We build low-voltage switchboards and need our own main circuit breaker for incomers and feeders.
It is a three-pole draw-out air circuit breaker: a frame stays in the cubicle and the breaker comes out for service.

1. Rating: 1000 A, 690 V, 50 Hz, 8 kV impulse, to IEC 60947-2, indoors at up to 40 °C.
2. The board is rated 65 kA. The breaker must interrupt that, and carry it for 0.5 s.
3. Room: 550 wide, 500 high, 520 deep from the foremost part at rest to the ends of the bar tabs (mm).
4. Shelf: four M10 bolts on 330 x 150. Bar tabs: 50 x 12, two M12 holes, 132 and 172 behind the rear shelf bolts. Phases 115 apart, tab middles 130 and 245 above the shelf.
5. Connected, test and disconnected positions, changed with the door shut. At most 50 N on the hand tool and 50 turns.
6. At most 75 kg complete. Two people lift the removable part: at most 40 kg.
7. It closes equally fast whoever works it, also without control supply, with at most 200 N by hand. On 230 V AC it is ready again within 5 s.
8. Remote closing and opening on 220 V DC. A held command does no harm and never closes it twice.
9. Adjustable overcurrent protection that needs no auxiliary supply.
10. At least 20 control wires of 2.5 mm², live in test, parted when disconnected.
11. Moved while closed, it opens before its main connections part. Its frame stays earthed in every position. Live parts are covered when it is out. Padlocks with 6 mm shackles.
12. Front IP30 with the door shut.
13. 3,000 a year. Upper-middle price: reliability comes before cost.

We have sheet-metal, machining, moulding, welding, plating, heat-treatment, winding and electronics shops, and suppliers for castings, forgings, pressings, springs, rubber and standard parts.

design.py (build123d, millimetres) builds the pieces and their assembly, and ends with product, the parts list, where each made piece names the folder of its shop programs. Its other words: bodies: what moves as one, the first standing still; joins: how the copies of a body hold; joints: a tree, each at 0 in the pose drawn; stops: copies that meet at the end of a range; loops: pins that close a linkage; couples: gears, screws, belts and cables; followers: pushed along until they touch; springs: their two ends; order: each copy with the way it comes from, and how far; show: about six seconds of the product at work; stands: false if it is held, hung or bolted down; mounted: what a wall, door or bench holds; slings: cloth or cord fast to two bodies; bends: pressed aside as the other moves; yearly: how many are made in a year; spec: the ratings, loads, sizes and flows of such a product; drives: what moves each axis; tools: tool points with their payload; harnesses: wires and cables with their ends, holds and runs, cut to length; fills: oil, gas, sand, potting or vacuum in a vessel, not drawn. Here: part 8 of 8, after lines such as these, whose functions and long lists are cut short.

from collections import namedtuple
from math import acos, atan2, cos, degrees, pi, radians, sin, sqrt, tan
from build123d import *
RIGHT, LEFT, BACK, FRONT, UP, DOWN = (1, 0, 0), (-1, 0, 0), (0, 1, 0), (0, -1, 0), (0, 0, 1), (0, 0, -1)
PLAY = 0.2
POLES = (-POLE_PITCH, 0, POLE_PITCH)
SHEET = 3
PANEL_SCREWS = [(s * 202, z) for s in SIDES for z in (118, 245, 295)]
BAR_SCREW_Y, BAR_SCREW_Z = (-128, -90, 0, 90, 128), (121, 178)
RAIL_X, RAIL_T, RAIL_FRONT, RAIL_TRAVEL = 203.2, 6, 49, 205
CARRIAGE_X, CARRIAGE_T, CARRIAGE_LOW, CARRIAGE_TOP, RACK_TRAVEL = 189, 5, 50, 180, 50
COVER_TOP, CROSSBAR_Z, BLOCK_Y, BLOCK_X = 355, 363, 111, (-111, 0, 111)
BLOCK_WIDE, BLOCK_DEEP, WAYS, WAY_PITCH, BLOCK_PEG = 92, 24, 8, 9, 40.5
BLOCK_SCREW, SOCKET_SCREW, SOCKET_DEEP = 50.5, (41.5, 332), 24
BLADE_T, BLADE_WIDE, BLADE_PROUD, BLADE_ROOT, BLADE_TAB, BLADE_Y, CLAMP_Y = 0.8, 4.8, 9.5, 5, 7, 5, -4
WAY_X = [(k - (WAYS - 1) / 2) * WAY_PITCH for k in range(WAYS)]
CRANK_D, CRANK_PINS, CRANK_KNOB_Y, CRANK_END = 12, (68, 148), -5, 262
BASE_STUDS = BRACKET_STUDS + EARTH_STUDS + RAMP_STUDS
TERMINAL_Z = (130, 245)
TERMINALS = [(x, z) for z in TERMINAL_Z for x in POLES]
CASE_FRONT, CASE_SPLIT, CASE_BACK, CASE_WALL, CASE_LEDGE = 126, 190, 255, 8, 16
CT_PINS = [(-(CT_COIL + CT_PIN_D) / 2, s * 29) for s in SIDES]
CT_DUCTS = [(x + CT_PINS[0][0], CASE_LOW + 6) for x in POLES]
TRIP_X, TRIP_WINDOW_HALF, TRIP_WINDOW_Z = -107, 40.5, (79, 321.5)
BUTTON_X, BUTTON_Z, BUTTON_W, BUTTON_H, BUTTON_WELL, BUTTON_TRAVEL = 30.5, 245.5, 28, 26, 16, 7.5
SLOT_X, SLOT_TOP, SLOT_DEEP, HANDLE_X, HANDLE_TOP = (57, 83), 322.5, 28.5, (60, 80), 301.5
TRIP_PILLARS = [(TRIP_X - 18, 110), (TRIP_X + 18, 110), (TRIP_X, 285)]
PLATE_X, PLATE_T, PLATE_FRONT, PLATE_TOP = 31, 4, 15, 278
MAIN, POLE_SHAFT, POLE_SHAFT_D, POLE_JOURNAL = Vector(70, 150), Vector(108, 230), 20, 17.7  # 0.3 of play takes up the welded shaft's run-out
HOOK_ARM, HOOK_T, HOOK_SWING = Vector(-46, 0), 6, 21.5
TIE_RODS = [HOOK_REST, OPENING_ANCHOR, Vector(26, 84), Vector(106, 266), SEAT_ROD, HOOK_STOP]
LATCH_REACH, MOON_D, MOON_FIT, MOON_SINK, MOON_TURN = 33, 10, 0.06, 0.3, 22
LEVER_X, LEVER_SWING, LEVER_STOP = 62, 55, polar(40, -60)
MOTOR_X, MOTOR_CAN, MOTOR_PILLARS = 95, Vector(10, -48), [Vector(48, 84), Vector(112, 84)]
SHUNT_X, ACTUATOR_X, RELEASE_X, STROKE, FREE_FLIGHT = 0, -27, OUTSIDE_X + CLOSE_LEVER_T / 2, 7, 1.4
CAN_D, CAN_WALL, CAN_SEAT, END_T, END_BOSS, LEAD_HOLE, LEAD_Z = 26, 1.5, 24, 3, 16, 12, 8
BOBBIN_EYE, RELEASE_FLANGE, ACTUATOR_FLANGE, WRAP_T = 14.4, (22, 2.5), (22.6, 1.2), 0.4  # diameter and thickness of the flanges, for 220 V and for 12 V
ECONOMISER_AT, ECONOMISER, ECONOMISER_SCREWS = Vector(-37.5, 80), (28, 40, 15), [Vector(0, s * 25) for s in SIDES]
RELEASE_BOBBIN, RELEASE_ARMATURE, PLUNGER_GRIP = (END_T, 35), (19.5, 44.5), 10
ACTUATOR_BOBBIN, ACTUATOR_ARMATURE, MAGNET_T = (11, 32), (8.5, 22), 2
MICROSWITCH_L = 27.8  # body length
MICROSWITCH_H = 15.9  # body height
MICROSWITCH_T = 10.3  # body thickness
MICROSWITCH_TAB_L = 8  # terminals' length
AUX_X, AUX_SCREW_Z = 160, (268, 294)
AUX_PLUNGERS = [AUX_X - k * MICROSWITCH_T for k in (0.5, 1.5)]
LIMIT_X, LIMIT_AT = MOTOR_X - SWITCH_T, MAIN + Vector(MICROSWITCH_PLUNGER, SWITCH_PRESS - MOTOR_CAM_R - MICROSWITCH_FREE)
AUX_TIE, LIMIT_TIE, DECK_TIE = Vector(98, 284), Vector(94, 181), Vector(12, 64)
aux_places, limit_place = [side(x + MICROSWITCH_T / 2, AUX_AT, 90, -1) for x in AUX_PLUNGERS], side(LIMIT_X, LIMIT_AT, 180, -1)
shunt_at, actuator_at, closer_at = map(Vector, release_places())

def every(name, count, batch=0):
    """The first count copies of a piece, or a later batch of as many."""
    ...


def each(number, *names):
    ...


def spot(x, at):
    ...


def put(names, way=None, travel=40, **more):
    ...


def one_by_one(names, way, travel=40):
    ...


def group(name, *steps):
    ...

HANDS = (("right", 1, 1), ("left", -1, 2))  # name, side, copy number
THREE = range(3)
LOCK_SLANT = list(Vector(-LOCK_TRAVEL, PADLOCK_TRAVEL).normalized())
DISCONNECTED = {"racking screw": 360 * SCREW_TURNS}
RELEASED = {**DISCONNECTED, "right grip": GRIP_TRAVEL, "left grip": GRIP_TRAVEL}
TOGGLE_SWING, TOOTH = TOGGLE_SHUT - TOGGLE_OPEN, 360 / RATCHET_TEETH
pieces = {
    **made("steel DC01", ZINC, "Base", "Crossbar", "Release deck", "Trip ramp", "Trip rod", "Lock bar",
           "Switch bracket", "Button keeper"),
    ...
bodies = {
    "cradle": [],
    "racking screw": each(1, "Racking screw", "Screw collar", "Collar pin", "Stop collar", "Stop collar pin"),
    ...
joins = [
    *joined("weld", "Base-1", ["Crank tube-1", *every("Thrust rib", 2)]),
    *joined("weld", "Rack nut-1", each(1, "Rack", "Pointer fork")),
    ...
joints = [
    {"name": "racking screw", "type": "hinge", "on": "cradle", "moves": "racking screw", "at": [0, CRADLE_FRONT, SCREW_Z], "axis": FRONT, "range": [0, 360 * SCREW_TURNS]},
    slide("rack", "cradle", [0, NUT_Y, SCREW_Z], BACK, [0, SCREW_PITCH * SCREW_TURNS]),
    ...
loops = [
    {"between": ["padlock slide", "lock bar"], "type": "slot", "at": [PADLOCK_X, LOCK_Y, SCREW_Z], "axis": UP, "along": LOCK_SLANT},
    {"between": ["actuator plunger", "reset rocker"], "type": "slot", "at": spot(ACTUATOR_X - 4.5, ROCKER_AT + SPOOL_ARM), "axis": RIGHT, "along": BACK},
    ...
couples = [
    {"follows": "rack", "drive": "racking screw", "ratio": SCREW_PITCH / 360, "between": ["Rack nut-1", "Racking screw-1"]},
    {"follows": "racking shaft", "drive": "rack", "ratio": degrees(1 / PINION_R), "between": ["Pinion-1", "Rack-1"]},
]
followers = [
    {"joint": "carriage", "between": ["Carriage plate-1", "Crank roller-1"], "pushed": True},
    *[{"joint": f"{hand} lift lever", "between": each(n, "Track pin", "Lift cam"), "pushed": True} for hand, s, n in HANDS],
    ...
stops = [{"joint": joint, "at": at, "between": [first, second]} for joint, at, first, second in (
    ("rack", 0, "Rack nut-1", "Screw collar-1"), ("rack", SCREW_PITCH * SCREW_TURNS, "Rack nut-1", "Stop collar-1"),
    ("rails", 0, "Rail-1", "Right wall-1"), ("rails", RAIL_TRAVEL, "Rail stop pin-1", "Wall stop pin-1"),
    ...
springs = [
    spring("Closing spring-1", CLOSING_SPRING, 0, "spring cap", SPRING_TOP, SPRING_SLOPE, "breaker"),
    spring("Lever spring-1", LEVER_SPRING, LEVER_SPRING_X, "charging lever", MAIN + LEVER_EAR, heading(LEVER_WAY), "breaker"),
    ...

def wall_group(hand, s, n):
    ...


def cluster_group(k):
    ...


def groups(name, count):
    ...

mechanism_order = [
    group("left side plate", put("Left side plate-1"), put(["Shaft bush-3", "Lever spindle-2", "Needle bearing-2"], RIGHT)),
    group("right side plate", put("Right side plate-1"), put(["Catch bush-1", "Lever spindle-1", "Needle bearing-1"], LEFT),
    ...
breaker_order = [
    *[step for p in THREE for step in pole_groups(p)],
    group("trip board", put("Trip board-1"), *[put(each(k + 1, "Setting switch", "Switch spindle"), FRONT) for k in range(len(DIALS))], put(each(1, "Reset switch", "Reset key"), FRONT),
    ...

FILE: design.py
cradle_order = [
    *[step for hand in HANDS for step in wall_group(*hand)],
    *[cluster_group(k) for k in range(len(TERMINALS))],
    group("rack", put("Rack-1"), put("Rack nut-1", UP), put("Pointer fork-1", LEFT)),
    *[group(f"{hand} racking crank", put(f"Crank web-{n}"), *one_by_one([*each(n, "Roller pin", "Crank roller"), f"Crank web-{n + 2}"], (s, 0, 0))) for hand, s, n in HANDS],
    group("racking shaft", put("Racking shaft-1"), put("Pinion-1", RIGHT, 240), put("Pinion pin-1", UP),
          *[step for hand, s, n in HANDS for step in one_by_one([f"@{hand} racking crank", f"Cam shim-{2 * n - 1}", f"Lift cam-{n}", f"Cam shim-{2 * n}"], (s, 0, 0), 50)]),
    group("crossbar", put("Crossbar-1"), put(every("Terminal block", 3) + every("Crossbar post", 2), UP), put(every("Terminal block screw", 6), UP),
          *[put(every(name, 3 * WAYS), UP, 50) for name in ("Socket fork", "Control washer", "Control screw")]),
    group("rear panel", put("Rear panel-1"), put(groups("cluster", 6), FRONT, 140), put(every("Panel washer", 12), BACK, 100), put(every("Pad screw", 12), BACK, 90), put("Screen-1", FRONT),
          put("Shutter-1", FRONT), put(every("Shutter screw", 4), FRONT), put(every("Shutter spring", 2), FRONT)),
    group("crank", put("Crank arm-1"), put("Crank handle-1", FRONT), *one_by_one(each(1, "Crank shank", "Crank key"), BACK), put([*every("Crank hinge pin", 2), "Shear pin-1"], UP)),
    group("padlock", put("Padlock slide-1"), put("Lock bar-1", LOCK_SLANT)),
    put("Base-1"), put(["Crank tube-1", *every("Thrust rib", 2)], UP), put(every("Base stud", len(BASE_STUDS)), DOWN), put(every("Strip nut", 3), BACK),
    *[put(every("Wall nut", 4, n - 1), (-s, 0, 0)) for hand, s, n in HANDS], put("@rack", UP, 50), put("Pointer rod-1", BACK, 80),
    put(each(1, "Screw bracket", "Earth spring", "Trip ramp"), UP, 50), put(every("Base nut", len(BASE_STUDS)), UP, 60),
    *one_by_one(["Thrust washer-2", "Screw collar-1", "Stop collar-1"], UP), put("Thrust washer-1", FRONT), put("Racking screw-1", FRONT, 150), put(each(1, "Collar pin", "Stop collar pin"), RIGHT),
    put("@padlock", FRONT), put("Padlock stop pin-1", RIGHT),
    put("@racking shaft", UP, 60), *[put(f"@{hand} slide", UP, 80) for hand, s, n in HANDS],
    *[put(names, (s, 0, 0)) for hand, s, n in HANDS for names in (f"@{hand} wall", every("Wall screw", 4, n - 1) + every("Slide bar screw", 2 * len(BAR_SCREW_Y), n - 1))],
    put("Carriage bar-1", FRONT), *[put(every("Carriage bar screw", 2, n - 1), (-s, 0, 0)) for hand, s, n in HANDS],
    put("Front strip-1", FRONT, 70), put(every("Strip screw", 3), FRONT, 60), put("Pointer-1", FRONT),
]

# The mechanism is put together with its closing spring discharged, and charged afterwards
order = [
    *mechanism_order, *breaker_order, *cradle_order,
    put("@breaker", UP, 420), put("@rear panel", BACK, 90), put(every("Panel washer", 18)[12:], BACK), put(every("Panel screw", len(PANEL_SCREWS)), BACK),
    put("@crossbar", UP, 100), put("Crossbar shoe-1", path=[[-7, 0, 0], [0, 0, 80]]), put("Crossbar shoe-2", path=[[7, 0, 0], [0, 0, 80]]), put(every("Shoe screw", 4), UP, 80),
    put(every("Crossbar spring", 2), UP), put("Top plate-1", FRONT), put(every("Top plate screw", 2), FRONT), put("@crank", FRONT, CRANK_END + 10),
]

# Supplies and loads
# - Main circuit, 690 V 1000 A: busbar pads, jaws, terminals, contacts and braids. Earth: wall screws, base, earth spring, strap, side plates.
# - Three transformers, 0.5 A at 1000 A, feed and power the trip board: harness Sensors. The board pulses the trip actuator, 12 V 0.5 A: harness Actuator.
# - Left block, 24 V 0.1 A from the switchboard: auxiliary supply of the trip board and its alarm output, harness Trip supply.
# - Middle block, 220 V DC from the station battery: the economiser, harness Releases. It gives the shunt release and the closing release 1.6 A for 80 ms,
#   then 0.08 A: harnesses Shunt coil and Closing coil.
# - Right block, 230 V: the motor, 0.8 A, through the end-of-charge switch, which then signals "charged", harness Motor;
#   a changeover and a make contact for 6 A, harness Auxiliaries. The switchboard fuses the control circuits at 6 A.
SIGNAL, CONTROL, DC_PAIR = "AWG22", "0.75 mm2", ((1, "PLUS", "red"), (2, "MINUS", "blue"))


def wire_end(on, by, at, out, **more):
    return {"on": on, "by": by, "at": list(at), "out": list(out), **more}


def board_plug(number):
    return {"board": "Trip board-1", "ref": f"J{number}", "out": RIGHT}


def block_tabs(block, first, count):
    """Push-on terminals on neighbouring blades of a socket block."""
    tabs = [[BLOCK_X[block - 1] + x, BLOCK_Y + BLADE_Y, COVER_TOP - SOCKET_DEEP - BLADE_TAB] for x in WAY_X[first - 1:first - 1 + count]]
    return wire_end(f"Control blade-{(block - 1) * WAYS + first + count // 2}", "spade 4.8", tabs[count // 2], DOWN, row=BACK, pins={str(k): tab for k, tab in enumerate(tabs, 1)})


def switch_tab(copy, place, tab):
    at, out = {"common": ((-9, -MICROSWITCH_H / 2), FRONT), "break": ((MICROSWITCH_L / 2, 4.5), RIGHT), "make": ((MICROSWITCH_L / 2, -1.5), RIGHT)}[tab]
    root, tip = [(place * Pos(Vector(*at, MICROSWITCH_T / 2) + Vector(out) * long)).position for long in (0, MICROSWITCH_TAB_L)]
    return wire_end(copy, "spade 4.8", tip, (tip - root).normalized(), row=RIGHT)


def leads(copy, at, out):
    return wire_end(copy, "lead", at, out, row=RIGHT, pitch=3)


def coil_leads(copy, at, bobbin, flange, out):
    """Soldered to the two ends of a solenoid's winding, behind the hole in its can."""
    return wire_end(copy, "solder", at + Vector(out) * (flange[0] - PLAY) / 2 + Vector(0, 0, bobbin[0] + LEAD_Z), out, row=UP, pitch=3)


def economiser_leads(y):
    return wire_end("Economiser-1", "lead", ECONOMISER_AT + Vector(ECONOMISER[0] / 2, y, PLATE_TOP + SHEET + 6), RIGHT, row=BACK, pitch=3)


def coil_wires(coil):
    return [[f"{coil}_COIL_{pole}", f"economiser.{pin}", f"coil.{pin}", f"{CONTROL} {colour}", 1.6] for pin, pole, colour in DC_PAIR]


def tie(copy, at, along):
    return {"tie": copy, "at": list(at), "along": along}


def harness(name, ends, holds, runs, wires):
    return {"name": name, "after": "Trip face screw-2", "ends": ends, "holds": holds, "runs": runs, "wires": wires}


def duct(p):
    x, z = CT_DUCTS[p]
    return [f"tape{p}", 149, (x, CASE_BACK + 5, z + 5), (x, CASE_BACK - 4, z), (x, CASE_SPLIT, z), f"seal{p}"]


sensor_pins = [(f"CT{p + 1}{end}", p, POLES[p] + u, TERMINAL_Z[0] + v) for p in THREE for end, (u, v) in zip("AB", CT_PINS)]
aux_tabs = [(1, "common", 110), (1, "break", 33), (1, "make", 36), (2, "common", 115), (2, "make", 39)]

harnesses = [
    harness("Sensors",
            {"board": board_plug(1), **{net: wire_end(f"Transformer pin-{k + 1}", "solder", (x - 1, CASE_BACK + 4.2, z), LEFT) for k, (net, p, x, z) in enumerate(sensor_pins)}},
            {**{f"tape{p}": {"by": "tape", "on": "Rear case-1", "at": [x - 6, CASE_BACK + 1.5, z + 19], "along": DOWN} for p, (x, z) in enumerate(CT_DUCTS)},
             **{f"seal{p}": {"by": "glue", "on": "Front case-1", "at": [x, CASE_FRONT + 2, z], "along": FRONT} for p, (x, z) in enumerate(CT_DUCTS)},
             "pillar": tie("Cover pillar-7", (TRIP_PILLARS[1][0], 80, TRIP_PILLARS[1][1] - 8.8), FRONT), "rod": tie("Tie rod-3", spot(0, TIE_RODS[2] + Vector(8, 0)), LEFT),
             "motor": tie("Motor pillar-1", spot(54, MOTOR_PILLARS[0] - Vector(0, 7.2)), LEFT)},
            [*[{"via": [net, 98 if net[-1] == "A" else 41, (x - 12, CASE_BACK + 4.2, z - 9), (x - 10, CASE_BACK + 4.2, 87), f"tape{p}"], "dressed": True} for net, p, x, z in sensor_pins],
             *map(duct, THREE), ["seal0", 105, (-110, 108, 85), "pillar"], ["seal1", 135, (10, 70, 62), (20, 42, 80), "rod"], ["seal2", 108, (80, 60, 68), "motor", 72, (33, 52, 69), (20, 40, 80), "rod"],
             {"via": ["rod", 148, (-20, 40, 80), (-33, 56, 67), (-80, 100, 90), "pillar", 112, (-55, 50, 120), (-52, 22, 135), "board"], "cover": "braid"}],
            [[net, f"{net}.1", f"board.{k + 1}", f"{SIGNAL} {('brown', 'black', 'grey')[p] if net[-1] == 'A' else 'white'} silicone 600 V", 0.5]
             for k, (net, p, x, z) in enumerate(sensor_pins)]),
    harness("Actuator", {"board": board_plug(3), "coil": coil_leads("Actuator coil-1", actuator_at, ACTUATOR_BOBBIN, ACTUATOR_FLANGE, BACK)}, {},
            [["board", 80, (-52, 22, 292), (-44, 48, 295), "coil"]],
            [["+12V", "board.1", "coil.1", f"{SIGNAL} red", 0.5], ["TRIP_COIL", "board.2", "coil.2", f"{SIGNAL} black", 0.5]]),
    harness("Trip supply", {"board": board_plug(2), "block": block_tabs(1, 3, 4)}, {"pillar": tie("Cover pillar-8", (TRIP_X + 8, 75, TRIP_PILLARS[2][1]), BACK)},
            [["board", 118, (-55, 24, 241), (-60, 56, 256), "pillar", 65, "block"]],
            [[net, f"board.{k}", f"block.{k}", f"{SIGNAL} {colour}", 0.1]
             for k, (net, colour) in enumerate((("AUX24", "red"), ("GND", "black"), ("ALARM_C", "orange"), ("ALARM_E", "violet")), 1)]),
    harness("Releases", {"block": block_tabs(2, 4, 4), "economiser": economiser_leads(10)}, {}, [["economiser", 60, "block"]],
            [[f"{coil}_{pole}", f"block.{2 * k + pin}", f"economiser.{2 * k + pin}", f"{CONTROL} {colour}", 1.6] for k, coil in enumerate(("SHUNT", "CLOSING")) for pin, pole, colour in DC_PAIR]),
    harness("Shunt coil", {"economiser": economiser_leads(-15), "coil": coil_leads("Release coil-1", shunt_at, RELEASE_BOBBIN, RELEASE_FLANGE, BACK)}, {},
            [["economiser", 47, "coil"]], coil_wires("SHUNT")),
    harness("Closing coil", {"economiser": economiser_leads(-5), "coil": coil_leads("Release coil-2", closer_at, RELEASE_BOBBIN, RELEASE_FLANGE, FRONT)},
            {"deck": tie("Release deck-1", DECK_TIE + Vector(0, 0, PLATE_TOP + SHEET + 2.5), RIGHT)}, [["economiser", 40, "deck", 37, "coil"]], coil_wires("CLOSING")),
    harness("Motor",
            {"block": block_tabs(3, 1, 3), "motor": leads("Motor-1", spot(MOTOR_X + 16, MAIN + MOTOR_CAN - Vector(26, 0)), FRONT),
             **{tab: switch_tab("Limit switch-1", limit_place, tab) for tab in ("common", "break", "make")}},
            {"arm": tie("Limit plate-1", spot(LIMIT_X - 2.6, LIMIT_TIE), DOWN), "branch": {"at": [86, 102, 105], "along": DOWN},
             "pillar": tie("Motor pillar-1", spot(HANDLE_X[1] + 2.5, MOTOR_PILLARS[0] + Vector(8.2, 0)), RIGHT)},
            [["block", 146, (88, 88, 240), "arm", 83, (88, 106, 145), "branch", 48, (88, 94, 78), "common"], ["branch", 85, (82, 100, 84), (74, 82, 76), (70, 62, 80), "pillar", 54, (89, 52, 94), (89, 34, 104), "make"],
             ["pillar", 81, (90, 52, 92), (91, 36, 93), (104, 28, 96), "motor", 65, (102, 26, 116), "break"]],
            [["MOTOR_L", "block.1", "common.1", f"{CONTROL} brown", 0.8], ["MOTOR_N", "block.2", "motor.1", f"{CONTROL} blue", 0.8],
             ["CHARGED", "block.3", "make.1", f"{CONTROL} orange", 0.5], ["MOTOR_RUN", "break.1", "motor.2", f"{CONTROL} black", 0.8]]),
    harness("Auxiliaries", {"block": block_tabs(3, 4, 5), **{f"{tab}{n}": switch_tab(f"Auxiliary switch-{n}", aux_places[n - 1], tab) for n, tab, long in aux_tabs}},
            {"bracket": tie("Switch bracket-1", spot(AUX_X - 3.3, AUX_TIE), FRONT)},
            [["block", 60, "bracket"], *[["bracket", long, *[(AUX_PLUNGERS[n - 1], 42, 235)] * (tab == "common"), f"{tab}{n}"] for n, tab, long in aux_tabs]],
            [[f"AUX{n}_{tab.upper()}", f"block.{k + 1}", f"{tab}{n}.1", f"{CONTROL} grey", 6] for k, (n, tab, long) in enumerate(aux_tabs)]),
]


def closing(command, stroke, shaft):
    """The command frees the main shaft, which stands at this angle, and the spring throws the toggle."""
    return [(0.2, {command: stroke}), (0.25, {"main shaft": shaft + 4, "toggle": TOGGLE_SWING, "trip hook": 0}), (0.1, {"main shaft": shaft + 2 * TOOTH}), (0.15, {command: 0})]


def opening(command, stroke):
    """The command frees the hook; the toggle folds, and the hook latches again."""
    return [(0.15, {command: stroke}), (0.25, {"trip hook": HOOK_SWING, "toggle": -HOOK_SWING - 0.3}), (0.1, {"trip hook": 0, "toggle": 0}), (0.15, {command: 0})]


show = [
    *closing("on button", BUTTON_TRAVEL, 0),
    (0.5, {"charging lever": LEVER_SWING, "main shaft": 2 * TOOTH + LEVER_SWING - 4}),
    (0.35, {"charging lever": 0}),
    (0.5, {"main shaft": 360}),
    *opening("shunt plunger", STROKE),
    *closing("closing plunger", STROKE, 360),
    (0.5, {"main shaft": 720}),
    *opening("actuator plunger", STROKE),
    (0.15, {"off button": BUTTON_TRAVEL}),
    (0.15, {"off button": 0}),
    (1.4, DISCONNECTED),
    (0.2, RELEASED),
    (0.8, {"rails": RAIL_TRAVEL}),
]

product = {
    "name": "Draw-out air circuit breaker, 3 poles, 1000 A",
    "yearly": 3000,
    "pieces": pieces,
    "bodies": bodies,
    "joins": joins,
    "joints": joints,
    "stops": stops,
    "loops": loops,
    "couples": couples,
    "followers": followers,
    "springs": springs,
    "slings": [[f"Braid-{p + 1}", "breaker", f"fingers {p + 1}"] for p in THREE],
    "bends": [[buffer, "Spring plate-1"] for buffer in every("Closing buffer", 2)],
    "fills": [{"in": case, "of": "resin", "litres": 0.038} for case in every("Transformer case", 3)],
    "drives": [
        {"joint": "main shaft", "by": ["Motor-1", "Motor output-1"], "rated": 20, "peak": 35, "speed": 90, "brake": False},  # one way only: its freewheel lets lever and spring run ahead
        {"joint": "shunt plunger", "by": each(1, "Release coil", "Release armature"), "rated": 20, "peak": 40, "speed": 500, "brake": False},
        {"joint": "closing plunger", "by": each(2, "Release coil", "Release armature"), "rated": 20, "peak": 40, "speed": 500, "brake": False},
        {"joint": "actuator plunger", "by": each(1, "Actuator coil", "Actuator armature"), "rated": 19, "peak": 47, "speed": 1000, "brake": False},  # the coil only frees the spring that drives it
    ],
    "harnesses": harnesses,
    "order": order,
    "show": [{"move": move, "seconds": seconds} for seconds, move in show],
    "stands": False,
    "mounted": ["Base-1"],
    "spec": {"grams": 66000, "volts": 690, "amps": 1000, "hz": 50, "ka": 65, "bil_kv": 8, "watts_lost": 150, "cooling": "AN", "ip": "IP30",
             "mates": [[copy, "bar end 50"] for copy in every("Busbar pad", len(TERMINALS))],
             "swap": {"pull": FRONT, "grip": "Right grip-1", "release": "racking screw", "live": False, "tools": True},
             "work": [{"drive": "racking screw", "by": "hand", "out": "carriage", "travel": RACK_TRAVEL, "newtons": 900},
                      {"drive": "off button", "by": "finger", "out": "trip shaft", "travel": MOON_TURN, "newtons": 300},
                      {"drive": "actuator plunger", "by": "spring", "out": "trip shaft", "travel": 17, "newtons": 300, "rated": 19}],
             "loads": [{"joint": "charging lever", "newtons": 200}, {"joint": "racking screw", "newton_metres": 5}, {"joint": "main shaft", "newton_metres": 20}]},
}
